Hand-over after the visit to the water and food testing laboratory

They clean up samples on solid phase extraction cartridges, one at a time, and lose half a day per batch. They want a 12-port vacuum manifold, and their sister laboratories would take it too. Plan on 500 a year.

**Use**
- Twelve samples run together. Each port shuts by itself, and a drip rate set by hand must stay set.
- The operator watches all twelve tubes during the run, and reads and trims the vacuum.
- They work at about 65 kPa below room pressure. Their pump can reach 70.
- The sample's path is nowhere narrower than 1.5 mm. Whatever shuts a port must come off by hand for rinsing or replacement.
- Methanol, acetonitrile and hexane, at room temperature. Wiped with ethanol, never autoclaved.

**It must fit**
- Cartridges with Luer slip tips to ISO 80369-7, barrels up to 16 mm, top flanges up to 22 mm. Some users put Luer needles on the outlets.
- Test tubes 16 x 100, 15 x 100, 13 x 100 and 13 x 75 mm. The mouth of every size stands no more than 10 mm below the outlets, to stop splashing.
- Vacuum hose of 8 mm bore.

**Limits**
- Bench space 360 mm long and 130 mm deep, hose not counted.
- 5 kg at most, since one person carries it to the sink.
- With the manifold open, the outlets stay 40 mm clear of the bench, needles or not.

**Money and shop**
Works cost should stay near 150 euros a set. We are a small plastics shop. Our moulding press takes nothing larger than a hand, and one fitter does all the assembly.

The designer's answer:

**What the brief comes down to**

The pump reaches 70 kPa, so I size for 80. Over the middle line of a rim 228 x 75 mm that is 0.08 x 228 x 75 = 1.37 kN on the lid. The other loads are hands: about 100 N pushing on the hose, 50 N against a knob, and a finger on each shut-off.

**Design decisions: twelve drips in view**

1. **Two rows of six over a long tank.** Columns are 29.5 mm apart, which leaves a finger 11.5 mm between one level lever and the next stopcock's hub. Rows are 28 apart, and the rear one stands half a pitch, 14.75 mm, to the side. Right behind the front tubes, the rear ones would show only at an angle or from the back. Flanges of 22 mm keep 7.5 mm between them. A single row needs 11 x 29.5 + 16.5 = 341 mm for the tubes alone, which leaves 19 of the 360 for walls and fittings. A round jar with all twelve in one ring at the same pitch needs a circle of 114 mm, so 130.5 mm inside before any glass, and the bench gives 130.

2. **A pressed soda-lime glass tank.** Acrylic is clear and lighter, but acetonitrile attacks it. Panes glued together put an adhesive in the same vapour. The room is 220 x 62 mm at the rim and 147 deep. The long walls are 13 mm thick and the end walls 8. Taken as a beam fixed at both ends, a long wall bears (0.08 x 220²/12)/(13²/6) = 11.5 MPa; at 12 mm it would bear 13.4, and at 8 mm 30. The floor also holds it, so I expect under 8 MPa, still to be tested. The end wall spans only 62 mm and bears 2.4 MPa from the air by the same sum; the long walls' bending comes on top and has to be worked out. A clear self-adhesive polyester film, 0.1 mm thick, covers the outside against flying glass. It has a 22 mm hole round the outlet, so that the sleeve and its O-ring bear on bare glass.

3. **A loose PP lid, clamped by the air.** Clamps would add parts and work for a force that the vacuum gives free. A 4 mm closed-cell foam gasket lies in a groove 10 mm deep. Ramps of 30 degrees lead the lid home from about 3 mm aside. An aluminium lid of this size adds about 1.1 kg and brings the set to 5.7 kg, over the limit. Four legs of 59 mm hold the outlets off the bench when the lid is set down.

**Design decisions: shutting and sealing each port**

4. **Quarter-turn stopcocks on Luer tapers.** Valves built into the lid would need no extra joint, but couldn't be taken off for rinsing. These twist out by hand. The body is PP and the plug HDPE, with a film of silicone oil. The plug is 0.09 mm larger than the barrel on a band only 3.6 mm wide round its 2 mm cross hole. The same fit along the whole 13 mm barrel would drag 13/3.6 = 3.6 times as hard. Both diameters are held to 0.04 either way, so each pair is 0.01 to 0.17 tight.

5. **Ports that seal without a ring.** An M8 thread draws a moulded plug of 6.1 mm into a reamed 6 mm hole in the lid. Twelve O-rings would be twelve more things to fit. The rear ports are 28 mm high and the front ones 17, which lifts the rear stopcocks' hubs just above the front barrels.

**Design decisions: tubes of two lengths**

6. **One rack with three heights.** On a fixed rack, 75 mm tubes would end 32 mm under the outlets. Here 18 mm feet and 31 mm posts share an M8 stud. As built, 100 mm tubes end about 6.5 mm under the outlets. Feet and posts changed over lift them 13 mm, round the tips. Feet screwed into posts lift the rack 31 mm, and 75 mm tubes come within 1 mm of the tips. A second tube plate with 13.5 mm holes takes the thin tubes and is kept under the tray. The rack stands on four feet, because spilt solvent can hurt. They reach 25 mm from the middle; with one row filled, I estimate the weight 4 mm off the middle and 47 up, so the rack tips at about 24 degrees. On three feet it would tip at 14. The 18 mm finger holes lie at the rack's ends, since further in they would cut into the tube holes.

7. **A PTFE lower plate.** It weighs about 227 g, against 93 in PP, and sits low, which steadies the rack. A notch at one end passes the fitting inside the tank.

**Design decisions: pump, gauge and bleed**

8. **Air leaves through the end wall.** A hose on the lid would pull at it each time it is lifted. A hollow M12 stem draws a sleeve against the glass, and an O-ring in the sleeve's face is squeezed 20%. The pump's path is 5 mm or more.

9. **A glass-filled PP valve body.** It carries gauge, hose nipple and bleed screw. With 50 N on the knob, 56 mm from the neck's thread, the thread root bears 50 x 56/132 mm³ = 21 MPa, too near the yield of plain PP.

10. **A needle bleed.** It opens about 2 mm² a turn for two turns, and the third turn vents the tank.

**Making, at 500 a year**

- Tray and lid: milled from 25 mm PP plate, since our press can't mould them. Inside corners are rounded for the cutter.
- Tank: pressed, annealed, rim ground, outlet drilled. It needs 1 degree of draft inside and out, and an upright pad round the outlet.
- Ports, 6,000; stopcock bodies and plugs, 6,000 each: injection moulded, with no parting line across a seal.
- Valve body: moulded with side cores, then drilled and tapped.
- Rack plates: drilled and milled from PP and PTFE sheet.
- Legs, feet, spacers, posts, cap screws, stem, sleeve, nipple and bleed screw: turned from PP rod.
- Gasket: cut on a steel-rule die.
- Bought: 50 mm vacuum gauge, 0 to -0.1 MPa, R1/8; two FFKM O-rings, 14 x 2 and 9.5 x 1.5; clear self-adhesive polyester film, 0.1 mm.

**Assembly, by one fitter, without glue**

1. Stick the film to the tank's front, back and ends, with its hole round the outlet. Stand the tank in the tray.
2. Slip the smaller O-ring onto the bleed screw. Screw sleeve, nipple, bleed screw and gauge to the valve body, with tape on the pipe threads and on the nipple's. Lay the larger O-ring in the sleeve.
3. Pass the stem out through the wall. Hold the gauge upright and tighten the stem from inside to 2 N m.
4. Screw the rack together and lower it in, notch to the outlet.
5. Tuck the gasket into the lid; screw in the legs, and the ports with a torque-limiting 12 mm spanner only 50 mm long.
6. Oil the plugs, snap them into their bodies, and twist the stopcocks into the ports.
7. Lay the lid on and test at 80 kPa behind a shield. Slide the spare plate under the tray.

**Check against the brief**

The model that follows lacks the longer legs, which hold up its release, and the tank's film, which is too thin to draw.

- Twelve ports, each shut by itself: provided, by 90 degrees of travel. Whether the loosest pairs, only 0.01 mm tight, hold the vacuum is to be tested.
- Drip rate stays set: to be tested. I estimate 65 to 75 N mm when new and about 30 once the plastics relax, but only a ninth of that in the loosest pairs, so the tolerance has to be narrowed.
- Tubes in view: met. From straight ahead each rear tube shows beside the front ones, whose gaps are 29.5 - 16 = 13.5 mm wide.
- Vacuum read and trimmed: gauge and bleed provided; fineness to be tested.
- 70 kPa: not shown. Annealed glass is usually allowed about 7 MPa under lasting load, so long and end walls have to be worked out together, and thickened if they exceed it, before the test at 80. A scratched tank could still burst in the operator's face. Its film has to hold the pieces and bear splashes of the solvents, and both are to be tested before release.
- Sample path 1.5 mm: met, 2.0, and 1.8 with the plug at the end of its 0.2 mm play.
- Shut-offs come off by hand: met, about 25 N seats their Luer tapers, and a twist with less pull frees them.
- Solvents: to be tested, above all hexane, which can swell PP and HDPE, and its vapour on the foam. Wiping with ethanol can craze the gauge's acrylic window, so its maker has to be asked for a glass one.
- Cartridges and needles: met, Luer tapers and 7.5 mm between flanges.
- Tube mouths within 10 mm: met, about 7 at most, and 8 with the lid resting before the pump draws.
- 8 mm hose: barbs of 9.2 to 10.4 mm; to be tested, both their grip and the seal at the glass under the 100 N push, once the PP stem has relaxed.
- 360 x 130 mm: met, 341 x 116, and 3 mm longer with the bleed open.
- 5 kg: met as drawn, 4.6. The film and longer legs add less than 0.1, to be weighed: if the long walls have to be thicker, each millimetre on both adds 0.2.
- Outlets 40 mm clear: met at the bare tips, 49.5; missed at the points of needles that reach more than 9.5 mm below them. The legs must be 49.5 mm plus the longest needle's reach, which the laboratory has to name. A sideways push then bends their M8 studs harder, which has to be worked out.
- 150 euros: not costed; quotes have to be got before release. Stock plate and rod, injection moulds only for small pieces, and no glue or clamps serve it.

**Weak spots still open**

- One finger on a new stopcock's lever bends its spout to about 26.5 MPa. On the tightest pair, 0.17 mm instead of 0.09, that becomes about 50, past PP's yield. This too needs the narrower tolerance before release; until then the other hand has to steady the body.
- Solvent can wash the oil off a plug, which then turns stiffly. The oil can also end up in the sample: the laboratory has to say whether its analyses bear silicone, or the plug must run dry.
- Rear levers are reached between front cartridges, through 13.5 mm. The tip of a shut lever stands behind a cartridge, and the reach has to be tried; if it fails, the levers must change.
- The rack tips sooner when raised, at about 18 degrees by my estimate. Its four feet may rock a little on the pressed floor. Both have to be tried with full tubes, and the feet changed if any spill.
- A port may need 0.8 N m to screw in and would twist off at about 1.05, both estimates. On the 50 mm spanner these are pulls of 16 and 21 N. A hand can't tell them apart, so the fitter needs a spanner that slips in between, once both are measured.

design.py (build123d, millimetres) builds the pieces and their assembly, and ends with product, the parts list, where each made piece names the folder of its shop programs. Its other words: bodies: what moves as one, the first standing still; joins: how the copies of a body hold; joints: a tree, each at 0 in the pose drawn; after: joints that move first; holds_by: the pair that keeps a setting, or hand, or load; loose: taken away before the rest moves; stops: copies that meet at the end of a range; order: each copy with the way it comes from, and how far; show: about six seconds of the product at work; comes_out: pulls right out; beside: lies by the product; yearly: how many are made in a year; spec: the ratings, loads, sizes and flows of such a product; turn: leaves its place by turning; fills: oil, gas, sand, potting or vacuum in a vessel, not drawn; tolerances: datums, sizes and fits that matter, by piece.

FILE: design.py
"""12-port solid phase extraction vacuum manifold."""
from math import radians, tan

from build123d import *


# Threads (major diameter, pitch)
# Gauge and valve body have taper pipe threads (ISO 7-1), which wedge tight and hold their angle clear of the shoulder
# The taper, and the PTFE tape on these two and on the nipple, are left undrawn
M8, M10, M12, R1_8, R1_4 = (8, 1.25), (10, 1), (12, 1.5), (9.73, 0.907), (13.16, 1.337)
TAP_DRILL = {M8: 6.8, M10: 9, M12: 10.5, R1_8: 8.8, R1_4: 11.8}
STAND_OFF = 1
RELIEF_W = 2.5
DRILL_ANGLE = 118
EDGE = 0.5
DRAFT, CORE_DRAFT = 1, 0.6  # on moulded pieces
SLOPE, CORE_SLOPE = tan(radians(DRAFT)), tan(radians(CORE_DRAFT))
SEAL_TOLERANCE = 0.04  # either way, on moulded diameters that seal by being tight

# Luer slip, ISO 80369-7: a 6% cone, wedged 0.04 tight
LUER_TAPER, LUER_TIP, LUER_MOUTH, LUER_L, LUER_IN = 0.06, 3.97, 4.29, 8.5, 6
LUER_ROOT, LUER_FLOOR = LUER_TIP + LUER_TAPER * LUER_L, LUER_MOUTH - LUER_TAPER * LUER_L
WAY_D, WAY_MOUTH = 2, 2.5  # the sample's bore

# Two rows of six places, the rear one half a pitch aside, so that its tubes show between the front ones
COLUMNS, PITCH, ROW_GAP = 6, 29.5, 28
FRONT = [((i - COLUMNS / 2 + 0.25) * PITCH, -ROW_GAP / 2) for i in range(COLUMNS)]
REAR = [(x + PITCH / 2, -y) for x, y in FRONT]

# Chamber, by its sizes at the rim; I expect its long walls to bear 6 MPa at the working 0.65 bar and under 8 at 0.8, still to be tested
# The end walls also take the long walls' bending, which has to be worked out
GLASS_L, GLASS_W, GLASS_H = 248, 88, 162  # every wall leans by DRAFT, for die and plunger
RIB_T, RIB_R, RIB_BLEND = 13, 4.5, 3
BELLY_L, BELLY_R = 236, 12
BELLY_Z = 5
ROOM_L, ROOM_W, ROOM_R, ROOM_FLOOR, FLOOR_R = 220, 62, 9.5, 15, 3.5
PAD = 24  # round the outlet both faces of the wall stand upright
OUTLET_Z = 49
OUTLET_D = 12.5

# Tray, with a pocket for the chamber
TRAY_L, TRAY_W, TRAY_H, TRAY_R, TRAY_EDGE = 277, 96, 24, 4, 2
CHANNEL_W, CHANNEL_H = 64, 9
POCKET_L, POCKET_W, POCKET_R = 246, 85, 4.5  # room for the pressing's scatter
POCKET_DEPTH, POCKET_EDGE = 9, 1

# Lid, gasket and legs
LID_L, LID_W, LID_H, LID_R, LID_EDGE = 281, 116, 23, 10, 1
SEAT_L, SEAT_W, SEAT_R, GROOVE_DEPTH = GLASS_L + 3, GLASS_W + 3, 7, 10
ISLAND_L, ISLAND_W, ISLAND_R = ROOM_L - 2.5, ROOM_W - 1.5, 9
RAMP_H, RAMP_ANGLE = 4, 30  # both walls of the groove lead the lid onto the rim
RAMP_W = RAMP_H * tan(radians(RAMP_ANGLE))
GASKET_T, GASKET_SQUEEZE = 4, 1.2  # squeezed as at working vacuum; the lid stands about 1 higher when vented
LIP = 0.8  # the gasket's edge tucks into an undercut in the groove's wall
GASKET = (SEAT_L + 2 * LIP, SEAT_W + 2 * LIP, SEAT_R + LIP)
LEG_D, LEG_L, LEG_END_R = 12, 59, 2
LID_STUD, LID_TAP, LID_DRILL, LID_ANGLE = 16, 18, 20, 140  # M8 for the legs
M8_MOUTH = 9  # countersunk
LEGS = [(sx * (LID_L / 2 - LID_R), sy * (LID_W / 2 - LID_R)) for sx in (-1, 1) for sy in (-1, 1)]

# Ports: z = 0 is the lid's top
PORT_NECK_D, PORT_NECK_H = 7, 7.5
PORT_HEAD_D, PORT_TOP_D, PORT_AF = 13, 10.5, 12
PORT_DROP = LID_H + 1  # where the male Luer begins
SHORT_PORT_H, TALL_PORT_H = 17, 28
PORT_STUD, PORT_TAP, PORT_DRILL, PORT_COLLAR_D = 12, 14, 16, 10  # M8, down to a collar flush in the lid's countersink
PORT_HOLE, SPIGOT_TIGHT = 6, 0.1  # the thread draws a seamless plug into the lid's reamed hole, where it seals
SPIGOT_TOP_D, SPIGOT_END, SPIGOT_LEAD = 6.5, 18, 2  # a short sealing land, so that the port turns in freely
PORT_BORE, PORT_STEP = 3.4, -10
HUB_WALL, MOAT_W, MOAT_DEPTH, MOAT_RIB = 1, 1.2, 7.5, 0.6  # the head is cored out round its Luer, so that this doesn't sink

# Stopcock: the origin is the middle of the barrel, which lies along y
BARREL_D, BARREL_L, BARREL_R = 9.6, 13, 1
INLET_D, INLET_H, FLANGE_D, FLANGE_T = 5.8, 16, 7.8, 1
SPOUT_L = 24
PLUG_D, PLUG_TAPER = 6, 0.02
BAND_W, PLUG_TIGHT = 3.6, 0.09  # the plug goes in with a film of silicone oil; it seals and stays set on a band round its cross hole
PLUG_PLAY, TAIL_STEP = 0.05, 0.4  # it is free on both sides of the band, and its bead passes there without touching
LUG_D, LUG_H, COCK_TURN = 9.2, 2, 90  # quarter-turn stop
BEAD_H, BEAD_L, BEAD_PLAY = 0.2, 2, 0.2  # snaps out behind the barrel
PLUG_CORE_D, PLUG_CORE_MOUTH, PLUG_WEB = 3.2, 3.4, 3.6
HUB_D, HUB_T = 10, 3
LEVER_L, LEVER_ROOT, LEVER_TIP, LEVER_R = 13, 6, 3, 1.4
HUB_Y = BARREL_L / 2 + LUG_H

# Rack, drawn at the lowest of three heights. With posts and feet changed over, 100 mm tubes rise 6 round the ports' tips;
# on feet screwed into the posts, under the cap screws, 75 mm tubes come level with the tips
PLATE_L, PLATE_W, PLATE_T, PLATE_R = 211, 54, 10, 3
NOTCH_W, NOTCH_DEPTH, NOTCH_R, NOTCH_LEAD = 23, 8, 5, 2  # passes the stem's head, and only this way round
TUBE_HOLE, TUBE_LEAD = 16.5, 1  # for 15 x 100 and 16 x 100 tubes
SMALL_HOLE, SMALL_PLATE_T = 13.5, 8  # the change plate for 13 mm tubes, kept in the tray's channel
FINGER_D, FINGERS = 18, [(-85, 6), (85, -6)]  # to lift the rack by, clear of tubes and posts
DIMPLE_D, DIMPLE_ANGLE = 19, 120
DRAIN_D, POST_HOLE = 4, 8.2
POST_X, POST_Y, ROD_D = 97.5, 18.5, 14  # the floor's rounded edges centre the four feet
POSTS = [(sx * POST_X, sy * POST_Y) for sx in (-1, 1) for sy in (-1, 1)]
FOOT_H, SPACER_H, POST_H = 18, 38, 31
CAP_D, CAP_H, SLOT_W, SLOT_DEPTH = 16, 9, 4, 4
RACK_STUD, SPACER_TAP, POST_TAP, POST_DRILL = 22, 18, 24, 26

# Wall fitting: valve and sleeve are held with the gauge upright, and the stem is drawn tight from inside, to 2 N m
STEM_HEAD_D, STEM_AF, STEM_HEAD_T, STEM_L, STEM_THREAD = 18, 16, 5, 18, 12
AIR_D = 6
WALL_RING, RING_GROOVE_W, RING_GROOVE_DEPTH = (14, 2), 2.5, 1.6  # O-ring squeezed 20% in a groove 79% full
SLEEVE_D, SLEEVE_L, SLEEVE_EDGE = 21, 23, 1
STEM_TAP = 12  # the rest of the sleeve is tapped Rp1/4

# Valve body: the origin is where its limbs cross
RUN_D, RUN_L = 18, 28
NECK_D, NECK_L, COLLAR_D, COLLAR_L = 12, 23, 16, 4
BRANCH_D, BRANCH_H = 17.6, 20
BOSS_D, BOSS_L = 17, 15
NECK_THREAD, WELL_DEPTH = 10, 5
BLEED_TAP, BLEED_DRILL, PIPE_TAP, PIPE_DRILL = 18.7, 20.5, 11.5, 13.1
GLAND_D, GLAND_L = 12.4, 7.5  # squeezes the bleed screw's O-ring 17% for the first four turns
SEAT_D, SEAT_STOCK = 4, 0.4  # gland, thread and seat are cut in line
SEAT_SLOPE = 2 * tan(radians(DRILL_ANGLE / 2))
SEAT_X = RUN_L - BLEED_DRILL - (TAP_DRILL[M10] - SEAT_D) / SEAT_SLOPE

# Bleed screw: z = 0 is the knob's underside
KNOB_D, KNOB_AF, KNOB_T, KNOB_EDGE, KNOB_GAP = 21, 20, 8, 1, 1
DISH_D, DISH_DEPTH = 12, 2
SHANK_D, SHANK_L = 12.2, 8
BLEED_RING, BLEED_GROOVE_D, BLEED_GROOVE_W, BLEED_LAND = (9.5, 1.5), 9.9, 2, 5  # the O-ring keeps the setting
BLEED_THREAD, NOSE_D = 18, 6.5  # the nose's shoulder shuts on the seat's cone
NEEDLE_D, NEEDLE_ANGLE, NEEDLE_L, BLEED_TURNS = 3.9, 20, 2, 3  # two turns meter, at 2 mm2 each, and the third vents
VENT_D, VENT_DEPTH, CROSS_D, CROSS_Z = 3.5, 27.5, 2.5, 19.5
NOSE_END, NEEDLE_Z = (KNOB_GAP + RUN_L - SEAT_X - (d - SEAT_D) / SEAT_SLOPE for d in (NOSE_D, NEEDLE_D))
NEEDLE_TIP_D, BLEED_L = NEEDLE_D - 2 * NEEDLE_L * tan(radians(NEEDLE_ANGLE / 2)), NEEDLE_Z + NEEDLE_L

# Hose nipple, for a hose of 8 bore
NIPPLE_D, NIPPLE_AF, NIPPLE_HEX, NIPPLE_BORE = 17, 15, 5, 5
BARB_CRESTS, BARB_PITCH, BARB_H, BARB_LAND = (10.4, 10, 9.6, 9.2), 5, 0.6, 0.5
BARB_NECK_D, BARB_NECK_L = 11, 2
PIPE_THREAD = 10  # M10 x 1 on the nipple, R1/8 on the gauge
NIPPLE_L = NIPPLE_HEX + BARB_NECK_L + len(BARB_CRESTS) * BARB_PITCH

# Vacuum gauge: the origin is the middle of the dial's front, which looks along z
CASE_D, CASE_FRONT, CASE_BACK, CASE_WALL, CASE_R = 51, 8, 17.5, 1, 1.5
BEZEL_D, BEZEL_L = 52, 5
WINDOW_D, WINDOW_T, DIAL_T = 47, 1.5, 1
SOCKET_AF, SOCKET_L, SOCKET_DROP, SOCKET_BACK = 14, 14, 33, 9
SCALE_R, SCALE_ZERO, SCALE_SWEEP, TICK_DEPTH = 15.5, -45, 270, 0.3
SCALES = [(50, -1.6, 0.4), (10, -2.6, 0.6), (60, 1.6, 0.4)]  # steps, tick length, width: MPa fine and coarse, inHg
SCREW_D, SCREW_H, SCREW_SLOT, SCREW_SPREAD = 3, 0.8, 0.5, 34
POINTER_L, POINTER_TAIL, POINTER_W, POINTER_TIP, POINTER_T, POINTER_Z = 20, 12, 2.6, 0.4, 0.5, 2
EYE_D, BUSH_D = 5.5, 3
ARBOR_D, ARBOR_PLAY = 1.5, 0.1

# Places
GLASS_Z = TRAY_H - POCKET_DEPTH
LID_Z = GLASS_Z + GLASS_H + GASKET_T - GASKET_SQUEEZE - GROOVE_DEPTH
LID_TOP = LID_Z + LID_H
FLOOR_Z = GLASS_Z + ROOM_FLOOR
DIMPLE_Z = FLOOR_Z + FOOT_H
SHELF_Z = DIMPLE_Z + PLATE_T + SPACER_H
AIR_Z = GLASS_Z + OUTLET_Z
POST_Z = SHELF_Z + PLATE_T
WALL_X = BELLY_L / 2 - (GLASS_H - OUTLET_Z - PAD / 2) * SLOPE
STEM_X = ROOM_L / 2 - (GLASS_H - OUTLET_Z + PAD / 2) * SLOPE
VALVE_X = WALL_X + SLEEVE_L + STAND_OFF + NECK_L
KNOB_X = VALVE_X + RUN_L + KNOB_GAP
DIAL_AT = (VALVE_X, -SOCKET_BACK, AIR_Z + BRANCH_H + STAND_OFF + SOCKET_DROP)
COCKS = [(x, y, LID_TOP + height - LUER_IN + SPOUT_L)
         for row, height in ((FRONT, SHORT_PORT_H), (REAR, TALL_PORT_H)) for x, y in row]

UP = (Align.CENTER, Align.CENTER, Align.MIN)
DOWN = (Align.CENTER, Align.CENTER, Align.MAX)


def revolved(outline):
    """A round feature about z, from an outline of (diameter, z) points."""
    with BuildPart() as feature:
        with BuildSketch(Plane.XZ):
            Polygon((0, outline[0][1]), *[(d / 2, z) for d, z in outline], (0, outline[-1][1]), align=None)
        revolve(axis=Axis.Z)
    return feature.part


def root(size):
    """The diameter of a thread's relief and of its chamfered start."""
    return round(size[0] - 1.4 * size[1], 1)


def stud(size, end, shoulder=0):
    """Outline of a turned thread that stands on a shoulder, with relief and chamfer."""
    d, under, start = size[0], root(size), shoulder + RELIEF_W
    return [(under, shoulder), (under, start), (d, start), (d, end - (d - under) / 2), (under, end)]


def point(d, angle=DRILL_ANGLE):
    """The length of a drill's point."""
    return d / 2 / tan(radians(angle / 2))


def drilled(d, depth, angle=DRILL_ANGLE):
    """Outline of a blind hole down from z = 0."""
    return [(d, 0), (d, -depth), (0, -depth - point(d, angle))]


def countersink(d):
    """A 90 degree cone down from z = 0."""
    return revolved([(d, 0), (0, -d / 2)])


def make_tray():
    with BuildPart() as tray:
        with BuildSketch():
            RectangleRounded(TRAY_L, TRAY_W, TRAY_R)
        extrude(amount=TRAY_H)
        fillet(tray.edges().group_by(Axis.Z)[-1], TRAY_EDGE)
        with BuildSketch(Plane.XY.offset(TRAY_H)):
            RectangleRounded(POCKET_L, POCKET_W, POCKET_R)
        extrude(amount=-POCKET_DEPTH, mode=Mode.SUBTRACT)
        chamfer(tray.faces().sort_by(Axis.Z)[-1].inner_wires()[0].edges(), POCKET_EDGE)
        Box(TRAY_L, CHANNEL_W, CHANNEL_H, align=UP, mode=Mode.SUBTRACT)
    return tray.part


def make_glass_blank(rim_stock=0):
    """The pressing: two flat sides whose edges stand out as ribs round a narrower belly."""
    height = GLASS_H + rim_stock
    rim = Plane.XY.offset(height)
    with BuildPart() as room:
        with BuildSketch(rim):
            RectangleRounded(ROOM_L, ROOM_W, ROOM_R)
        extrude(amount=ROOM_FLOOR - height, taper=DRAFT)
        fillet(room.edges().group_by(Axis.Z)[0], FLOOR_R)
    with BuildPart() as glass:
        with BuildSketch(rim):
            Rectangle(BELLY_L, GLASS_W - RIB_T)
        extrude(amount=BELLY_Z - height, taper=DRAFT)
        fillet(glass.edges().filter_by(Axis.Y).group_by(Axis.Z)[0], BELLY_R)
        with BuildSketch(rim):
            with GridLocations(0, GLASS_W - RIB_T, 1, 2):
                RectangleRounded(GLASS_L, RIB_T, RIB_R)
        extrude(amount=-height, taper=DRAFT)
        fillet([e for e in glass.edges() if abs(e.center().X) < BELLY_L / 2 and 1 < e.center().Z < height - 1
                and ROOM_W / 4 < abs(e.center().Y) < (GLASS_W - RIB_T) / 2], RIB_BLEND)
        add(room.part, mode=Mode.SUBTRACT)
        with Locations(((STEM_X + WALL_X) / 2, 0, OUTLET_Z)):
            Box(WALL_X - STEM_X, PAD, PAD + 2)
        chamfer(glass.faces().sort_by(Axis.Z)[-1].edges(), EDGE + rim_stock)
    return glass.part


def make_chamber():
    with BuildPart() as chamber:
        add(make_glass_blank())
        with Locations(Plane.YZ.offset(WALL_X)), Locations((0, OUTLET_Z)):
            Hole(OUTLET_D / 2, WALL_X - STEM_X)
            add(countersink(OUTLET_D + EDGE), mode=Mode.SUBTRACT)
    return chamber.part


def make_lid():
    with BuildPart() as lid:
        with BuildSketch():
            RectangleRounded(LID_L, LID_W, LID_R)
        extrude(amount=LID_H)
        chamfer(lid.faces().filter_by(Axis.Z).edges(), LID_EDGE)
        with BuildSketch():
            RectangleRounded(SEAT_L, SEAT_W, SEAT_R)
            RectangleRounded(ISLAND_L, ISLAND_W, ISLAND_R, mode=Mode.SUBTRACT)
        extrude(amount=GROOVE_DEPTH, mode=Mode.SUBTRACT)
        island, skirt = lid.faces().group_by(Axis.Z)[0].sort_by(lambda face: face.length)
        chamfer(island.edges(), RAMP_W, RAMP_H, reference=island)
        chamfer(skirt.inner_wires()[0].edges(), RAMP_W, RAMP_H, reference=skirt)
        with Locations((0, 0, GROOVE_DEPTH - GASKET_T)):
            add(make_gasket(), mode=Mode.SUBTRACT)
        with Locations(Plane.XY.offset(LID_H)), Locations(*FRONT, *REAR):
            add([revolved(drilled(TAP_DRILL[M8], PORT_DRILL, LID_ANGLE)), countersink(PORT_COLLAR_D)], mode=Mode.SUBTRACT)
            CounterBoreHole(PORT_HOLE / 2, M8[0] / 2, PORT_TAP)
        with Locations(*LEGS):
            add([revolved(drilled(TAP_DRILL[M8], LID_DRILL, LID_ANGLE)), countersink(M8_MOUTH)], rotation=(180, 0, 0), mode=Mode.SUBTRACT)
            Cylinder(M8[0] / 2, LID_TAP, align=UP, mode=Mode.SUBTRACT)
    return lid.part


def make_gasket():
    with BuildPart() as gasket:
        with BuildSketch():
            RectangleRounded(*GASKET)
            RectangleRounded(ISLAND_L, ISLAND_W, ISLAND_R, mode=Mode.SUBTRACT)
        extrude(amount=GASKET_T)
    return gasket.part


def make_leg():
    with BuildPart() as leg:
        Cylinder(LEG_D / 2, LEG_L, align=DOWN)
        fillet(leg.edges().sort_by(Axis.Z)[0], LEG_END_R)
        add(revolved(stud(M8, LID_STUD)))
    return leg.part


def port_cores(height):
    """The two halves of a port's bore, each from where they meet to its mouth."""
    return ([(WAY_D, PORT_STEP), (PORT_BORE, PORT_NECK_H), (LUER_FLOOR, height - LUER_L), (LUER_MOUTH, height)],
            [(WAY_D, PORT_STEP), (WAY_MOUTH, -PORT_DROP - LUER_L)])


def make_port(height):
    """Female Luer in a hexagon head, an M8 shank and a sealing plug in the lid, and under it a male Luer for the user's needle."""
    waist, spigot, hub = (PORT_NECK_H + height) / 2, PORT_HOLE + SPIGOT_TIGHT, LUER_MOUTH / 2 + HUB_WALL
    with BuildPart() as port:
        with BuildSketch():
            RegularPolygon(PORT_AF / 2, 6, major_radius=False)
        extrude(amount=height)
        add(revolved([(PORT_NECK_D, 0), (PORT_NECK_D, PORT_NECK_H - EDGE), (PORT_HEAD_D, PORT_NECK_H), (PORT_HEAD_D, waist),
                      (PORT_TOP_D, height)]), mode=Mode.INTERSECT)
        add(revolved([(PORT_NECK_D, EDGE / 2), (PORT_COLLAR_D, 0), (M8[0], (M8[0] - PORT_COLLAR_D) / 2),
                      (M8[0], -PORT_STUD), (SPIGOT_TOP_D, -PORT_STUD - EDGE), (spigot, -PORT_DRILL), (spigot, -SPIGOT_END),
                      (spigot - EDGE, -SPIGOT_END - SPIGOT_LEAD), (LUER_ROOT, -PORT_DROP), (LUER_TIP, -PORT_DROP - LUER_L)]))
        with BuildSketch(Plane.XY.offset(height)):
            Circle(hub + MOAT_W)
            Circle(hub, mode=Mode.SUBTRACT)
            Rectangle(PORT_AF, MOAT_RIB, mode=Mode.SUBTRACT)
        extrude(amount=-MOAT_DEPTH, taper=CORE_DRAFT, mode=Mode.SUBTRACT)
        for core in port_cores(height):
            add(revolved(core), mode=Mode.SUBTRACT)
    return port.part


def make_short_port():
    return make_port(SHORT_PORT_H)


def make_tall_port():
    return make_port(TALL_PORT_H)


def cone(y, more=0):
    """An outline point of the cone that barrel and plug share, y toward the lever from its middle."""
    return PLUG_D + PLUG_TAPER * y + more, y


INLET_CORE = [(WAY_D, 0), (WAY_MOUTH, INLET_H - LUER_L - EDGE), (LUER_FLOOR, INLET_H - LUER_L), (LUER_MOUTH, INLET_H)]
SPOUT_CORE = [(WAY_D, 0), (WAY_MOUTH, -SPOUT_L)]
BAND_END, TAIL_Y = -BAND_W / 2 - EDGE, -BARREL_L / 2 - BEAD_PLAY
BARREL_CORE = [cone(-BARREL_L / 2, -TAIL_STEP), cone(BAND_END - 2, -TAIL_STEP), cone(BAND_END - EDGE), cone(BAND_W / 2),
               cone(-BAND_END, PLUG_TIGHT + PLUG_PLAY), cone(HUB_Y, PLUG_TIGHT + PLUG_PLAY)]
HUB_CORE = [(PLUG_CORE_D, PLUG_WEB / 2), (PLUG_CORE_MOUTH, HUB_Y + HUB_T)]
TAIL_CORE = [(PLUG_CORE_D, -PLUG_WEB / 2), (PLUG_CORE_MOUTH, TAIL_Y - BEAD_L)]


def make_stopcock_body():
    with BuildPart() as body:
        with BuildSketch(Plane.XZ):
            Circle(BARREL_D / 2)
        extrude(amount=BARREL_L / 2, both=True, taper=DRAFT)
        fillet(body.edges().sort_by(Axis.Y)[-1], BARREL_R)
        with BuildSketch(Plane.XZ.offset(BARREL_L / 2)):  # stop collar round the lower half
            Circle(LUG_D / 2)
            Rectangle(LUG_D, LUG_D, align=(Align.CENTER, Align.MAX), mode=Mode.INTERSECT)
        extrude(amount=LUG_H)
        add(revolved([(INLET_D, 0), (INLET_D, INLET_H - FLANGE_T - 0.2), (FLANGE_D, INLET_H - FLANGE_T), (FLANGE_D, INLET_H)]))
        add(revolved([(LUER_TIP, -SPOUT_L), (LUER_ROOT, LUER_L - SPOUT_L), (LUER_ROOT, 0)]))
        add([revolved(INLET_CORE), revolved(SPOUT_CORE)], mode=Mode.SUBTRACT)
        with Locations(Plane.XZ):
            add(revolved(BARREL_CORE), mode=Mode.SUBTRACT)
    return body.part


def make_stopcock_plug():
    """Drawn shut: the lever and the cross hole lie along x."""
    neck, tail = cone(TAIL_Y, -TAIL_STEP - PLUG_PLAY)
    with BuildPart() as plug:
        with BuildSketch(Plane.XZ.offset(HUB_Y)) as lever:
            Polygon((0, -LEVER_ROOT / 2), (0, LEVER_ROOT / 2), (-LEVER_L, LEVER_TIP / 2), (-LEVER_L, -LEVER_TIP / 2), align=None)
            fillet(lever.vertices().group_by(Axis.X)[0], LEVER_R)
            Circle(HUB_D / 2)
        extrude(amount=HUB_T)
        fillet(plug.edges().group_by(Axis.Y)[0], BARREL_R)
        with BuildSketch(Plane.XZ.offset(HUB_Y)):  # the lug runs between the collar's ends
            Circle(LUG_D / 2)
            Rectangle(LUG_D, LUG_D, align=(Align.MAX, Align.MIN), mode=Mode.INTERSECT)
        extrude(amount=BEAD_PLAY - LUG_H)
        with Locations(Plane.XZ):
            add(revolved([cone(HUB_Y, PLUG_TIGHT), cone(-BAND_W / 2, PLUG_TIGHT), cone(BAND_END, -TAIL_STEP - PLUG_PLAY), (neck, tail),
                          (neck + 2 * BEAD_H, tail - BEAD_H), (neck + 2 * BEAD_H, tail - EDGE), (neck - EDGE, tail - BEAD_L)]))
            add([revolved(HUB_CORE), revolved(TAIL_CORE)], mode=Mode.SUBTRACT)
        with Locations(Plane.YZ):
            Hole(WAY_D / 2)
    return plug.part


def make_plate(thickness=PLATE_T):
    """The outline and post holes that the rack's plates share."""
    with BuildPart() as plate:
        with BuildSketch() as outline:
            RectangleRounded(PLATE_L, PLATE_W, PLATE_R)
            with Locations((PLATE_L / 2 - NOTCH_DEPTH + NOTCH_W / 2, 0)):
                RectangleRounded(NOTCH_W, NOTCH_W, NOTCH_R, mode=Mode.SUBTRACT)
            fillet(outline.vertices().group_by(Axis.X)[-1].sort_by(Axis.Y)[1:3], NOTCH_LEAD)
        extrude(amount=thickness)
        with Locations(*POSTS):
            Hole(POST_HOLE / 2)
    return plate.part


def make_tube_plate(hole=TUBE_HOLE, thickness=PLATE_T):
    with BuildPart() as plate:
        add(make_plate(thickness))
        with Locations(Plane.XY.offset(thickness)), Locations(*FRONT, *REAR):
            CounterSinkHole(hole / 2, hole / 2 + TUBE_LEAD, counter_sink_angle=DIMPLE_ANGLE)
        with Locations(*FINGERS):
            Hole(FINGER_D / 2)
    return plate.part


def make_small_tube_plate():
    return make_tube_plate(SMALL_HOLE, SMALL_PLATE_T)


def make_dimple_plate():
    with BuildPart() as plate:
        add(make_plate())
        with Locations(Plane.XY.offset(PLATE_T)), Locations(*FRONT, *REAR):
            CounterSinkHole(DRAIN_D / 2, DIMPLE_D / 2, counter_sink_angle=DIMPLE_ANGLE)
    return plate.part


def make_rack_foot():
    with BuildPart() as foot:
        Cylinder(ROD_D / 2, FOOT_H, align=DOWN)
        chamfer(foot.edges().sort_by(Axis.Z)[0], EDGE)
        add(revolved(stud(M8, RACK_STUD)))
    return foot.part


def make_rack_spacer():
    with BuildPart() as spacer:
        Cylinder(ROD_D / 2, SPACER_H, align=UP)
        with Locations(*spacer.faces().filter_by(Axis.Z)):
            CounterBoreHole(TAP_DRILL[M8] / 2, M8[0] / 2, SPACER_TAP)
            add(countersink(M8_MOUTH), mode=Mode.SUBTRACT)
    return spacer.part


def make_rack_post():
    with BuildPart() as post:
        Cylinder(ROD_D / 2, POST_H, align=DOWN)
        chamfer(post.edges().sort_by(Axis.Z)[0], EDGE)
        add(revolved(stud(M8, RACK_STUD)))
        with Locations(post.faces().sort_by(Axis.Z)[0]):
            add([revolved(drilled(TAP_DRILL[M8], POST_DRILL)), countersink(M8_MOUTH)], mode=Mode.SUBTRACT)
            Hole(M8[0] / 2, POST_TAP)
    return post.part


def make_cap_screw():
    with BuildPart() as cap:
        Cylinder(CAP_D / 2, CAP_H, align=DOWN)
        chamfer(cap.edges().sort_by(Axis.Z)[0], EDGE)
        with Locations((0, 0, -CAP_H)):
            Box(SLOT_W, CAP_D, SLOT_DEPTH, align=UP, mode=Mode.SUBTRACT)
        add(revolved(stud(M8, RACK_STUD)))
    return cap.part


def make_wall_stem():
    with BuildPart() as stem:
        with BuildSketch():
            RegularPolygon(STEM_AF / 2, 6, major_radius=False, rotation=30)
            Circle(STEM_HEAD_D / 2, mode=Mode.INTERSECT)
        extrude(amount=-STEM_HEAD_T)
        Cylinder(M12[0] / 2, STEM_L, align=UP)
        chamfer(stem.edges().sort_by(Axis.Z)[-1], (M12[0] - root(M12)) / 2)
        Hole(AIR_D / 2)
    return stem.part


def make_o_ring(bore, cord):
    with BuildPart() as ring:
        Torus((bore + cord) / 2, cord / 2)
    return ring.part


def make_sleeve():
    with BuildPart() as sleeve:
        Cylinder(SLEEVE_D / 2, SLEEVE_L, align=UP)
        chamfer(sleeve.edges().sort_by(Axis.Z)[-1], SLEEVE_EDGE)
        with Locations(Plane.XY.offset(SLEEVE_L)):
            CounterBoreHole(M12[0] / 2, R1_4[0] / 2, SLEEVE_L - STEM_TAP)
            add(countersink(R1_4[0] + 2 * EDGE), mode=Mode.SUBTRACT)
        with BuildSketch():
            Circle(WALL_RING[0] / 2 + RING_GROOVE_W)
            Circle(WALL_RING[0] / 2, mode=Mode.SUBTRACT)
        extrude(amount=RING_GROOVE_DEPTH, mode=Mode.SUBTRACT)
    return sleeve.part


def drafted(d, start, end):
    """Outline of a cored hole that is d across at its mouth, z = end."""
    return [(d - 2 * abs(end - start) * CORE_SLOPE, start), (d, end)]


GAUGE_CORE = drafted(TAP_DRILL[R1_8], -WELL_DEPTH, BRANCH_H)
NIPPLE_CORE = drafted(TAP_DRILL[M10], BOSS_L - PIPE_TAP, BOSS_L)
NECK_CORE = drafted(AIR_D, 0, -NECK_L - NECK_THREAD)
BLEED_CORE = [*drafted(SEAT_D - SEAT_STOCK, 0, SEAT_X), *drafted(TAP_DRILL[M10], RUN_L - BLEED_DRILL, RUN_L - GLAND_L),
              *drafted(GLAND_D - SEAT_STOCK, RUN_L - GLAND_L, RUN_L)]
TAPPINGS = [(Plane.XY.offset(BRANCH_H), R1_8, PIPE_TAP, PIPE_DRILL), (Plane.XZ.offset(BOSS_L), M10, PIPE_TAP, PIPE_DRILL),
            (Plane.YZ.offset(RUN_L), M10, BLEED_TAP, BLEED_DRILL)]


def make_valve_blank():
    """The moulding, before its three holes are tapped."""
    with BuildPart() as valve:
        with Locations(Plane.YZ):
            add(revolved([(root(R1_4), -NECK_L - NECK_THREAD), (R1_4[0], 1 - NECK_L - NECK_THREAD), (R1_4[0], -NECK_L),
                          (COLLAR_D, EDGE - NECK_L), (COLLAR_D, 1 - NECK_L), (NECK_D, COLLAR_L - NECK_L), (NECK_D, -RUN_D / 2 - EDGE),
                          (RUN_D, -RUN_D / 2), (RUN_D, RUN_L)]))
        with BuildSketch():
            Circle(BRANCH_D / 2)
        extrude(amount=BRANCH_H, taper=CORE_DRAFT)
        with BuildSketch(Plane.XZ):
            Circle(BOSS_D / 2)
        extrude(amount=BOSS_L)
        for plane, core in ((Plane.XY, GAUGE_CORE), (Plane.XZ, NIPPLE_CORE), (Plane.YZ, NECK_CORE), (Plane.YZ, BLEED_CORE)):
            with Locations(plane):
                add(revolved(core), mode=Mode.SUBTRACT)
    return valve.part


def make_valve_body():
    with BuildPart() as valve:
        add(make_valve_blank())
        for face, size, tap_depth, depth in TAPPINGS:
            with Locations(face):
                add(revolved(drilled(TAP_DRILL[size], depth)), mode=Mode.SUBTRACT)
                Hole(size[0] / 2, tap_depth)
        with Locations(Plane.YZ.offset(RUN_L)):
            add(revolved([(GLAND_D + 2 * EDGE, 0), (GLAND_D, -EDGE), *drilled(GLAND_D, GLAND_L)[1:]]), mode=Mode.SUBTRACT)
            Hole(SEAT_D / 2, RUN_L)
    return valve.part


def make_bleed_screw():
    with BuildPart() as screw:
        Cylinder(KNOB_D / 2, KNOB_T, align=DOWN)
        chamfer(screw.edges().filter_by(GeomType.CIRCLE), KNOB_EDGE)
        with BuildSketch():
            RegularPolygon(KNOB_AF / 2, 8, major_radius=False, rotation=22.5)
        extrude(amount=-KNOB_T, mode=Mode.INTERSECT)
        groove_end = BLEED_LAND + BLEED_GROOVE_W
        add(revolved([(SHANK_D, 0), (SHANK_D, BLEED_LAND), (BLEED_GROOVE_D, BLEED_LAND), (BLEED_GROOVE_D, groove_end), (SHANK_D, groove_end),
                      (SHANK_D, SHANK_L), *stud(M10, BLEED_THREAD, SHANK_L), (NOSE_D, BLEED_THREAD), (NOSE_D, NOSE_END),
                      (NEEDLE_D, NEEDLE_Z), (NEEDLE_TIP_D, BLEED_L)]))
        with Locations(screw.faces().sort_by(Axis.Z)[0]):
            Hole(DISH_D / 2, DISH_DEPTH)
            add(revolved(drilled(VENT_D, VENT_DEPTH)), mode=Mode.SUBTRACT)
        with Locations(Plane.YZ), Locations((0, CROSS_Z)):
            Hole(CROSS_D / 2)
    return screw.part


def barbs():
    """Outline of the barbs, from the hexagon at z = -NIPPLE_HEX down to the tip."""
    z = -NIPPLE_HEX - BARB_NECK_L
    outline = [(BARB_NECK_D, -NIPPLE_HEX), (BARB_NECK_D, z + 1), (BARB_CRESTS[0] - 2 * BARB_H, z)]
    for crest, after in zip(BARB_CRESTS, (*BARB_CRESTS[1:], BARB_CRESTS[-1])):
        outline += [(crest, z - BARB_H), (crest, z - BARB_H - BARB_LAND), (after - 2 * BARB_H, z - BARB_PITCH)]
        z -= BARB_PITCH
    return outline


def make_hose_nipple():
    with BuildPart() as nipple:
        with BuildSketch():
            RegularPolygon(NIPPLE_AF / 2, 6, major_radius=False)
            Circle(NIPPLE_D / 2, mode=Mode.INTERSECT)
        extrude(amount=-NIPPLE_HEX)
        add(revolved(barbs()))
        add(revolved(stud(M10, PIPE_THREAD)))
        Hole(NIPPLE_BORE / 2)
    return nipple.part


def make_gauge_case():
    with BuildPart() as case:
        add(revolved([(CASE_D, -CASE_BACK), (CASE_D, CASE_FRONT - BEZEL_L), (BEZEL_D, CASE_FRONT - BEZEL_L), (BEZEL_D, CASE_FRONT)]))
        rims = case.edges().filter_by(GeomType.CIRCLE).sort_by(Axis.Z)
        fillet([rims[0], rims[-1]], CASE_R)
        inside = CASE_D - 2 * CASE_WALL
        add(revolved([(inside, CASE_WALL - CASE_BACK), (inside, CASE_FRONT - CASE_WALL), (WINDOW_D, CASE_FRONT - CASE_WALL),
                      (WINDOW_D, CASE_FRONT)]), mode=Mode.SUBTRACT)
        with Locations((0, -SOCKET_DROP, -SOCKET_BACK)):
            Box(SOCKET_AF, SOCKET_L, SOCKET_AF, align=(Align.CENTER, Align.MIN, Align.CENTER), mode=Mode.SUBTRACT)
    return case.part


def make_gauge_socket():
    """The square brass socket and its R1/8 thread; the tube and movement on it stay undrawn."""
    with BuildPart() as socket:
        with Locations(Plane((0, -SOCKET_DROP, -SOCKET_BACK), x_dir=(1, 0, 0), z_dir=(0, -1, 0))):
            Box(SOCKET_AF, SOCKET_AF, SOCKET_L, align=DOWN)
            chamfer(socket.edges().filter_by(Axis.Y), EDGE)
            Cylinder(R1_8[0] / 2, PIPE_THREAD, align=UP)
            Hole(VENT_D / 2, PIPE_THREAD)
    return socket.part


def make_gauge_dial():
    with BuildPart() as dial:
        Cylinder(CASE_D / 2 - CASE_WALL, DIAL_T, align=DOWN)
        Hole((ARBOR_D + ARBOR_PLAY) / 2)
        with BuildSketch():
            for steps, length, width in SCALES:
                with PolarLocations(SCALE_R + length / 2 + EDGE * (length > 0), steps + 1, SCALE_ZERO, SCALE_SWEEP, endpoint=True):
                    Rectangle(abs(length), width)
        extrude(amount=-TICK_DEPTH, mode=Mode.SUBTRACT)
        with PolarLocations(SCALE_R, 2, -90 - SCREW_SPREAD / 2, SCREW_SPREAD, endpoint=True):  # screw heads
            Cylinder(SCREW_D / 2, SCREW_H, align=UP)
            with Locations((0, 0, SCREW_H)):
                Box(SCREW_D + 1, SCREW_SLOT, SCREW_H, mode=Mode.SUBTRACT)
    return dial.part


def make_gauge_window():
    with BuildPart() as window:
        with Locations((0, 0, CASE_FRONT - CASE_WALL)):
            Cylinder(CASE_D / 2 - CASE_WALL, WINDOW_T, align=DOWN)
    return window.part


def make_gauge_pointer():
    with BuildPart() as pointer:
        with BuildSketch(Plane.XY.offset(POINTER_Z)):
            Polygon((-POINTER_TAIL, -POINTER_W / 2), (POINTER_L, -POINTER_TIP / 2), (POINTER_L, POINTER_TIP / 2),
                    (-POINTER_TAIL, POINTER_W / 2), align=None, rotation=SCALE_ZERO)
            Circle(EYE_D / 2)
        extrude(amount=POINTER_T)
        behind = -DIAL_T - ARBOR_PLAY
        add(revolved([(BUSH_D, behind - 1), (BUSH_D, behind), (ARBOR_D, behind), (ARBOR_D, ARBOR_PLAY), (BUSH_D, ARBOR_PLAY),
                      (BUSH_D, POINTER_Z + 1)]))
    return pointer.part


def copies(name, count):
    return [f"{name}-{n}" for n in range(1, count + 1)]


def thread(male, size, start, end):
    return {"male": male, "d": size[0], "pitch": size[1], "from": list(start), "to": list(end)}


def along_z(male, size, z0, z1, at=(0, 0)):
    return thread(male, size, (*at, z0), (*at, z1))


def made(folder, material, finish="white plastic", threads=()):
    return {"folder": folder, "material": material, "finish": finish, "threads": list(threads)}


def gauge_part(material, finish, grams):
    return {"bought": "vacuum gauge 50 mm, 0 to -0.1 MPa, R1/8 bottom entry", "material": material, "finish": finish, "grams": grams}


def o_ring(bore, cord):
    return {"bought": f"ORING {bore}x{cord}", "material": "rubber FFKM"}  # bears methanol, acetonitrile and hexane alike


def sealing(at):
    return {"features": [{"at": at, "size": [-SEAL_TOLERANCE, SEAL_TOLERANCE]}]}


def put(names, way, travel):
    return {"put": names, "from": way, "travel": travel}

PORT_THREADS = [along_z(True, M8, (M8[0] - PORT_COLLAR_D) / 2, -PORT_STUD)]
RACK_THREADS = [along_z(True, M8, RELIEF_W, RACK_STUD)]
VALVE_THREADS = [thread(True, R1_4, (-NECK_L, 0, 0), (-NECK_L - NECK_THREAD, 0, 0)),
                 along_z(False, R1_8, BRANCH_H, BRANCH_H - PIPE_TAP),
                 thread(False, M10, (0, -BOSS_L, 0), (0, PIPE_TAP - BOSS_L, 0)),
                 thread(False, M10, (RUN_L - GLAND_L, 0, 0), (RUN_L - BLEED_TAP, 0, 0))]
PLACES = range(1, len(COCKS) + 1)
PORTS = copies("Short port", COLUMNS) + copies("Tall port", COLUMNS)
FEET, SPACERS, RACK_POSTS, CAPS = (copies(name, len(POSTS)) for name in ("Rack foot", "Rack spacer", "Rack post", "Cap screw"))
RACK = ["Dimple plate-1", "Tube plate-1", *FEET, *SPACERS, *RACK_POSTS, *CAPS]
GAUGE = ["Gauge socket-1", "Gauge case-1", "Gauge dial-1", "Gauge window-1", "Gauge pointer-1"]
X, Y, Z, BACK_X, BACK_Y, BACK_Z = [1, 0, 0], [0, 1, 0], [0, 0, 1], [-1, 0, 0], [0, -1, 0], [0, 0, -1]
LID_LIFT, RACK_LIFT = 160, 150
BLEED_OPEN, BLEED_OUT = 360 * BLEED_TURNS, 360 * BLEED_THREAD / M10[1]
CX, CY, CZ = COCKS[0]
HOSE_AT, KNOB_AT = [VALVE_X, -BOSS_L - NIPPLE_L, AIR_Z], [KNOB_X + KNOB_T / 2, 0, AIR_Z + KNOB_AF / 2]

product = {
    "name": "12-port solid phase extraction vacuum manifold",
    "yearly": 500,
    "pieces": {
        "Tray": made("tray", "PP"),
        "Chamber": made("chamber", "soda-lime glass", "clear"),
        "Lid": made("lid", "PP", threads=[*(along_z(False, M8, LID_H, LID_H - PORT_TAP, at) for at in FRONT + REAR),
                                          *(along_z(False, M8, 0, LID_TAP, at) for at in LEGS)]),
        "Gasket": made("gasket", "foam", "white foam"),  # closed-cell polyethylene
        "Leg": made("leg", "PP", threads=[along_z(True, M8, RELIEF_W, LID_STUD)]),
        "Short port": made("short_port", "PP medical", threads=PORT_THREADS),
        "Tall port": made("tall_port", "PP medical", threads=PORT_THREADS),
        "Stopcock body": made("stopcock_body", "PP medical", "clear"),  # natural PP is translucent
        "Stopcock plug": made("stopcock_plug", "HDPE", "#e4e4e0 plastic"),
        "Tube plate": made("tube_plate", "PP"),
        "Small tube plate": made("small_tube_plate", "PP"),
        "Dimple plate": made("dimple_plate", "PTFE"),  # spills collect on it, and its weight steadies the raised rack
        "Rack foot": made("rack_foot", "PP", threads=RACK_THREADS),
        "Rack spacer": made("rack_spacer", "PP", threads=[along_z(False, M8, 0, SPACER_TAP), along_z(False, M8, SPACER_H, SPACER_H - SPACER_TAP)]),
        "Rack post": made("rack_post", "PP", threads=[*RACK_THREADS, along_z(False, M8, -POST_H, POST_TAP - POST_H)]),
        "Cap screw": made("cap_screw", "PP", threads=RACK_THREADS),
        "Wall stem": made("wall_stem", "PP", threads=[along_z(True, M12, STEM_L - STEM_THREAD, STEM_L)]),
        "O-ring": o_ring(*WALL_RING),
        "Sleeve": made("sleeve", "PP", threads=[along_z(False, M12, 0, STEM_TAP), along_z(False, R1_4, SLEEVE_L, STEM_TAP)]),
        "Valve body": made("valve_body", "PP-GF30", threads=VALVE_THREADS),  # 50 N on the knob give 21 MPa at its R1/4
        "Bleed screw": made("bleed_screw", "PP", threads=[along_z(True, M10, SHANK_L + RELIEF_W, BLEED_THREAD)]),
        "Bleed O-ring": o_ring(*BLEED_RING),
        "Hose nipple": made("hose_nipple", "PP", threads=[along_z(True, M10, RELIEF_W, PIPE_THREAD)]),
        "Gauge socket": {**gauge_part("brass", "brass", 28),
                         "threads": [thread(True, R1_8, (0, -SOCKET_DROP, -SOCKET_BACK), (0, -SOCKET_DROP - PIPE_THREAD, -SOCKET_BACK))]},
        "Gauge case": gauge_part("steel", "black paint", 45),
        "Gauge dial": gauge_part("aluminium", "white paint", 3),
        "Gauge window": gauge_part("acrylic", "clear", 3),
        "Gauge pointer": gauge_part("aluminium", "black paint", 0.2),
    },
    "tolerances": {
        "Stopcock body": sealing([PLUG_D / 2, 0, 0]),
        "Stopcock plug": sealing([0, 0, (PLUG_D + PLUG_TIGHT) / 2]),
        **{port: sealing([(PORT_HOLE + SPIGOT_TIGHT) / 2, 0, -(PORT_DRILL + SPIGOT_END) / 2]) for port in ("Short port", "Tall port")},
    },
    "bodies": {
        "chamber": ["Tray-1", "Chamber-1"],
        "rack": RACK,
        "lid": ["Lid-1", "Gasket-1", *copies("Leg", len(LEGS)), *PORTS],
        **{f"stopcock {n}": [f"Stopcock body-{n}"] for n in PLACES},
        **{f"plug {n}": [f"Stopcock plug-{n}"] for n in PLACES},
        "bleed screw": ["Bleed screw-1", "Bleed O-ring-1"],
        "pointer": ["Gauge pointer-1"],
    },
    "joins": [["Chamber-1", "Tray-1", "rests"], ["Gasket-1", "Lid-1", "snap"], *([port, "Lid-1", "press"] for port in PORTS)],
    "beside": ["Small tube plate-1"],
    "joints": [
        {"name": "lid", "type": "slide", "on": "chamber", "moves": "lid", "at": [0, 0, LID_Z], "axis": Z, "range": [0, LID_LIFT], "loose": True},
        {"name": "rack", "type": "slide", "on": "chamber", "moves": "rack", "at": [0, 0, FLOOR_Z], "axis": Z, "range": [0, RACK_LIFT], "loose": True,
         "after": {"lid": LID_LIFT}},
        *({"name": f"luer {n}", "type": "turn-slide", "on": "lid", "moves": f"stopcock {n}", "at": at, "axis": Z,
           "range": {"slide": [0, 2 * LUER_IN], "turn": [-180, 180]}, "loose": True, "holds_by": [f"Stopcock body-{n}", port]}
          for n, at, port in zip(PLACES, COCKS, PORTS)),
        # each plug is also snapped into its barrel by its bead
        *({"name": f"cock {n}", "type": "hinge", "on": f"stopcock {n}", "moves": f"plug {n}", "at": at, "axis": Y, "range": [0, COCK_TURN],
           "holds_by": [f"Stopcock plug-{n}", f"Stopcock body-{n}"]} for n, at in zip(PLACES, COCKS)),
        {"name": "bleed", "type": "screw", "on": "chamber", "moves": "bleed screw", "at": [KNOB_X, 0, AIR_Z], "axis": X, "pitch": M10[1],
         "range": [0, BLEED_OUT], "comes_out": True, "holds_by": ["Bleed O-ring-1", "Valve body-1"]},
        {"name": "pointer", "type": "hinge", "on": "chamber", "moves": "pointer", "at": DIAL_AT, "axis": BACK_Y, "range": [0, SCALE_SWEEP], "holds_by": "load"},
    ],
    "stops": [*({"joint": f"cock {n}", "at": end, "between": [f"Stopcock plug-{n}", f"Stopcock body-{n}"]} for n in PLACES for end in (0, COCK_TURN)),
              {"joint": "bleed", "at": 0, "between": ["Bleed screw-1", "Valve body-1"]}],
    "order": [
        {"put": ["Tray-1"]},
        put(["Chamber-1"], Z, 20),
        {"put": ["Wall stem-1"], "path": [[-30, 0, 0], [0, 0, 130]]},
        {"group": "bleed screw", "steps": [{"put": ["Bleed screw-1"]}, put(["Bleed O-ring-1"], BACK_X, 25)]},
        {"group": "fitting", "steps": [
            {"put": ["Valve body-1"]},
            put(["Sleeve-1"], BACK_X, 20),
            put(["Hose nipple-1"], BACK_Y, 20),
            put(["@bleed screw"], X, 30),
            put(GAUGE, Z, 20),
            put(["O-ring-1"], BACK_X, 10)]},
        put(["@fitting"], X, 20),
        {"group": "rack", "steps": [
            {"put": ["Dimple plate-1"]},
            put(FEET, BACK_Z, 30),
            put(SPACERS, Z, 20),
            put(["Tube plate-1"], Z, 10),
            put(RACK_POSTS, Z, 30),
            put(CAPS, Z, 30)]},
        put(["@rack"], Z, RACK_LIFT),
        *({"group": f"stopcock {n}", "steps": [{"put": [f"Stopcock body-{n}"]}, put([f"Stopcock plug-{n}"], BACK_Y, 20)]} for n in PLACES),
        {"group": "lid", "steps": [
            {"put": ["Lid-1"]},
            put(["Gasket-1"], BACK_Z, 15),
            put(copies("Leg", len(LEGS)), BACK_Z, 20),
            put(PORTS, Z, 35),
            *(put([f"@stopcock {n}"], Z, 50) for n in PLACES)]},
        put(["@lid"], Z, LEG_L + 10),
        put(["Small tube plate-1"], BACK_X, TRAY_L),
    ],
    "show": [
        {"move": {"pointer": 175}, "seconds": 1},
        {"move": {f"cock {n}": COCK_TURN for n in PLACES}, "seconds": 1.2},
        {"move": {f"cock {n}": 0 for n in PLACES}, "seconds": 0.8},
        {"move": {"bleed": BLEED_OPEN, "pointer": 0}, "seconds": 1.2},
        {"move": {"lid": LEG_L}, "seconds": 1},
        {"move": {"lid": 0, "bleed": 0}, "seconds": 1},
    ],
    "fills": [{"in": "Chamber-1", "of": "vacuum", "litres": 1.8}],
    "spec": {
        "size": [341, 116, 255],
        "grams": 4600,
        "mates": [["Stopcock body-1", "luer female"], ["Stopcock body-1", "luer male"], ["Short port-1", "luer female"],
                  ["Short port-1", "luer male"], ["Tall port-1", "luer female"], ["Tall port-1", "luer male"], ["Tube plate-1", "16x100 hole"],
                  ["Small tube plate-1", "13x100 hole"]],
        "wetted": ["Stopcock body-1", "Stopcock plug-1", "Short port-1", "Tall port-1", "Chamber-1", "Lid-1", "Gasket-1", *RACK,
                   "Small tube plate-1", "Wall stem-1", "O-ring-1", "Sleeve-1", "Valve body-1", "Bleed screw-1", "Bleed O-ring-1", "Hose nipple-1"],
        "meets": ["water", "ethanol", "methanol", "acetonitrile", "hexane"],
        "range_c": [5, 40],
        "bar": -0.8,
        "loads": [
            {"in": "Chamber-1", "bar": -0.8},
            {"on": "Lid-1", "newtons": 1400, "way": BACK_Z, "at": [0, 0, LID_TOP]},  # the air spreads this over the lid
            {"on": "Hose nipple-1", "newtons": 100, "way": Y, "at": HOSE_AT},
            {"on": "Bleed screw-1", "newtons": 50, "way": BACK_Z, "at": KNOB_AT},
            {"on": "Leg-1", "newtons": 30, "way": Y, "at": [*LEGS[0], LID_Z - LEG_L + LEG_END_R]}],
        "flows": [  # the 0.65 bar are suction, not pressure
            {"of": "water", "bar": 0.65, "in": [CX, CY, CZ + INLET_H - 2], "out": [CX, CY, LID_TOP - PORT_DROP - LUER_L + 2],
             "open": {"cock 1": COCK_TURN}, "shut": {"cock 1": 0}, "bore": 1.5},
            {"of": "air", "bar": 0.65, "in": [STEM_X - 2, 0, AIR_Z], "out": [VALVE_X, 2 - BOSS_L - NIPPLE_L, AIR_Z], "bore": 4},
            {"of": "air", "bar": 0.65, "in": [KNOB_X + KNOB_T - DISH_DEPTH - 2, 0, AIR_Z], "out": [VALVE_X, 2 - BOSS_L - NIPPLE_L, AIR_Z],
             "open": {"bleed": BLEED_OPEN}, "shut": {"bleed": 0}, "bore": 1}],
        "acts": [
            {"act": "lift", "joint": "lid", "from": 0, "to": LID_LIFT, "grip": "Lid-1", "at": [0, 5 - LID_W / 2, LID_Z], "hold": "Chamber-1",
             "by": [], "curve": [[0, 6], [LID_LIFT, 6]], "source": "worked"},
            {"act": "lift", "joint": "rack", "from": 0, "to": RACK_LIFT, "grip": "Tube plate-1", "at": [0, 0, POST_Z - PLATE_T / 2],
             "hold": "Chamber-1", "by": [], "curve": [[0, 3], [RACK_LIFT, 3]], "source": "worked"},
            {"act": "tube from hole", "mate": "16x100", "hold": "Tube plate-1", "at": [CX, CY, POST_Z], "by": [],
             "curve": [[0, 0.2], [55, 0.2]], "source": "worked"},
            {"act": "luer slip", "joint": "luer 1.slide", "from": 2 * LUER_IN, "to": 0, "grip": "Stopcock body-1", "at": [CX, CY, CZ], "hold": "Lid-1",
             "by": [["Stopcock body-1", "Short port-1"]], "curve": [[2 * LUER_IN, 0], [0.5, 0], [0, 25]], "source": "worked"},
            {"act": "hose on barb", "mate": "hose 8", "hold": "Hose nipple-1", "at": HOSE_AT, "by": ["hose stretch"],
             "curve": [[0, 0], [5, 15], [10, 25], [15, 35], [20, 45]], "source": "worked"},
            {"act": "luer slip", "mate": "luer male", "hold": "Stopcock body-1", "at": [CX, CY, CZ + INLET_H], "by": ["the cartridge's taper"],
             "curve": [[0, 0], [5.5, 0], [LUER_IN, 25]], "source": "worked"},
            {"act": "close the bleed", "joint": "bleed", "from": BLEED_OPEN, "to": 0, "grip": "Bleed screw-1", "at": KNOB_AT,
             "hold": "Valve body-1", "by": [["Bleed O-ring-1", "Valve body-1"], ["Bleed screw-1", "Valve body-1"]],
             "curve": [[BLEED_OPEN, 60], [15, 60], [0, 250]], "source": "worked"},
            {"act": "open a stopcock", "joint": "cock 1", "from": 0, "to": COCK_TURN, "grip": "Stopcock plug-1",
             "at": [CX - LEVER_L + LEVER_R, CY - HUB_Y - HUB_T / 2, CZ], "hold": "Stopcock body-1",
             "by": [["Stopcock plug-1", "Stopcock body-1"], "silicone oil"],
             "curve": [[0, 0], [2, 75], [6, 65], [88, 65], [COCK_TURN, 90]], "source": "worked"}],
    },
}

if __name__ == "__main__":
    leg, short_port, tall_port = make_leg(), make_short_port(), make_tall_port()
    stopcock_body, stopcock_plug = make_stopcock_body(), make_stopcock_plug()
    foot, spacer, post, cap = make_rack_foot(), make_rack_spacer(), make_rack_post(), make_cap_screw()
    outward, inward, gauge = (0, 90, 0), (0, -90, 0), Location(DIAL_AT, (90, 0, 0))
    assembly = Compound(children=[
        Location((0, 0, 0)) * make_tray(),  # Tray-1
        Location((0, 0, GLASS_Z)) * make_chamber(),  # Chamber-1
        Location((0, 0, LID_Z)) * make_lid(),  # Lid-1
        Location((0, 0, LID_Z + GROOVE_DEPTH - GASKET_T)) * make_gasket(),  # Gasket-1
        *[Location((x, y, LID_Z)) * leg for x, y in LEGS],  # Leg
        *[Location((x, y, LID_TOP)) * short_port for x, y in FRONT],  # Short port
        *[Location((x, y, LID_TOP)) * tall_port for x, y in REAR],  # Tall port
        *[Location(at) * stopcock_body for at in COCKS],  # Stopcock body
        *[Location(at) * stopcock_plug for at in COCKS],  # Stopcock plug
        Location((0, 0, DIMPLE_Z)) * make_dimple_plate(),  # Dimple plate-1
        Location((0, 0, SHELF_Z)) * make_tube_plate(),  # Tube plate-1
        *[Location((x, y, DIMPLE_Z)) * foot for x, y in POSTS],  # Rack foot
        *[Location((x, y, DIMPLE_Z + PLATE_T)) * spacer for x, y in POSTS],  # Rack spacer
        *[Location((x, y, POST_Z), (180, 0, 0)) * post for x, y in POSTS],  # Rack post
        *[Location((x, y, POST_Z + POST_H), (180, 0, 0)) * cap for x, y in POSTS],  # Cap screw
        Location((0, 0, 0)) * make_small_tube_plate(),  # Small tube plate-1
        Location((STEM_X, 0, AIR_Z), outward) * make_wall_stem(),  # Wall stem-1
        Location((WALL_X + RING_GROOVE_DEPTH / 2, 0, AIR_Z), outward) * make_o_ring(*WALL_RING),  # O-ring-1
        Location((WALL_X, 0, AIR_Z), outward) * make_sleeve(),  # Sleeve-1
        Location((VALVE_X, 0, AIR_Z)) * make_valve_body(),  # Valve body-1
        Location((KNOB_X, 0, AIR_Z), inward) * make_bleed_screw(),  # Bleed screw-1
        Location((KNOB_X - BLEED_LAND - BLEED_GROOVE_W / 2, 0, AIR_Z), inward) * make_o_ring(BLEED_GROOVE_D, BLEED_RING[1]),  # Bleed O-ring-1
        Location((VALVE_X, -BOSS_L, AIR_Z), (-90, 0, 0)) * make_hose_nipple(),  # Hose nipple-1
        gauge * make_gauge_socket(),  # Gauge socket-1
        gauge * make_gauge_case(),  # Gauge case-1
        gauge * make_gauge_dial(),  # Gauge dial-1
        gauge * make_gauge_window(),  # Gauge window-1
        gauge * make_gauge_pointer(),  # Gauge pointer-1
    ])
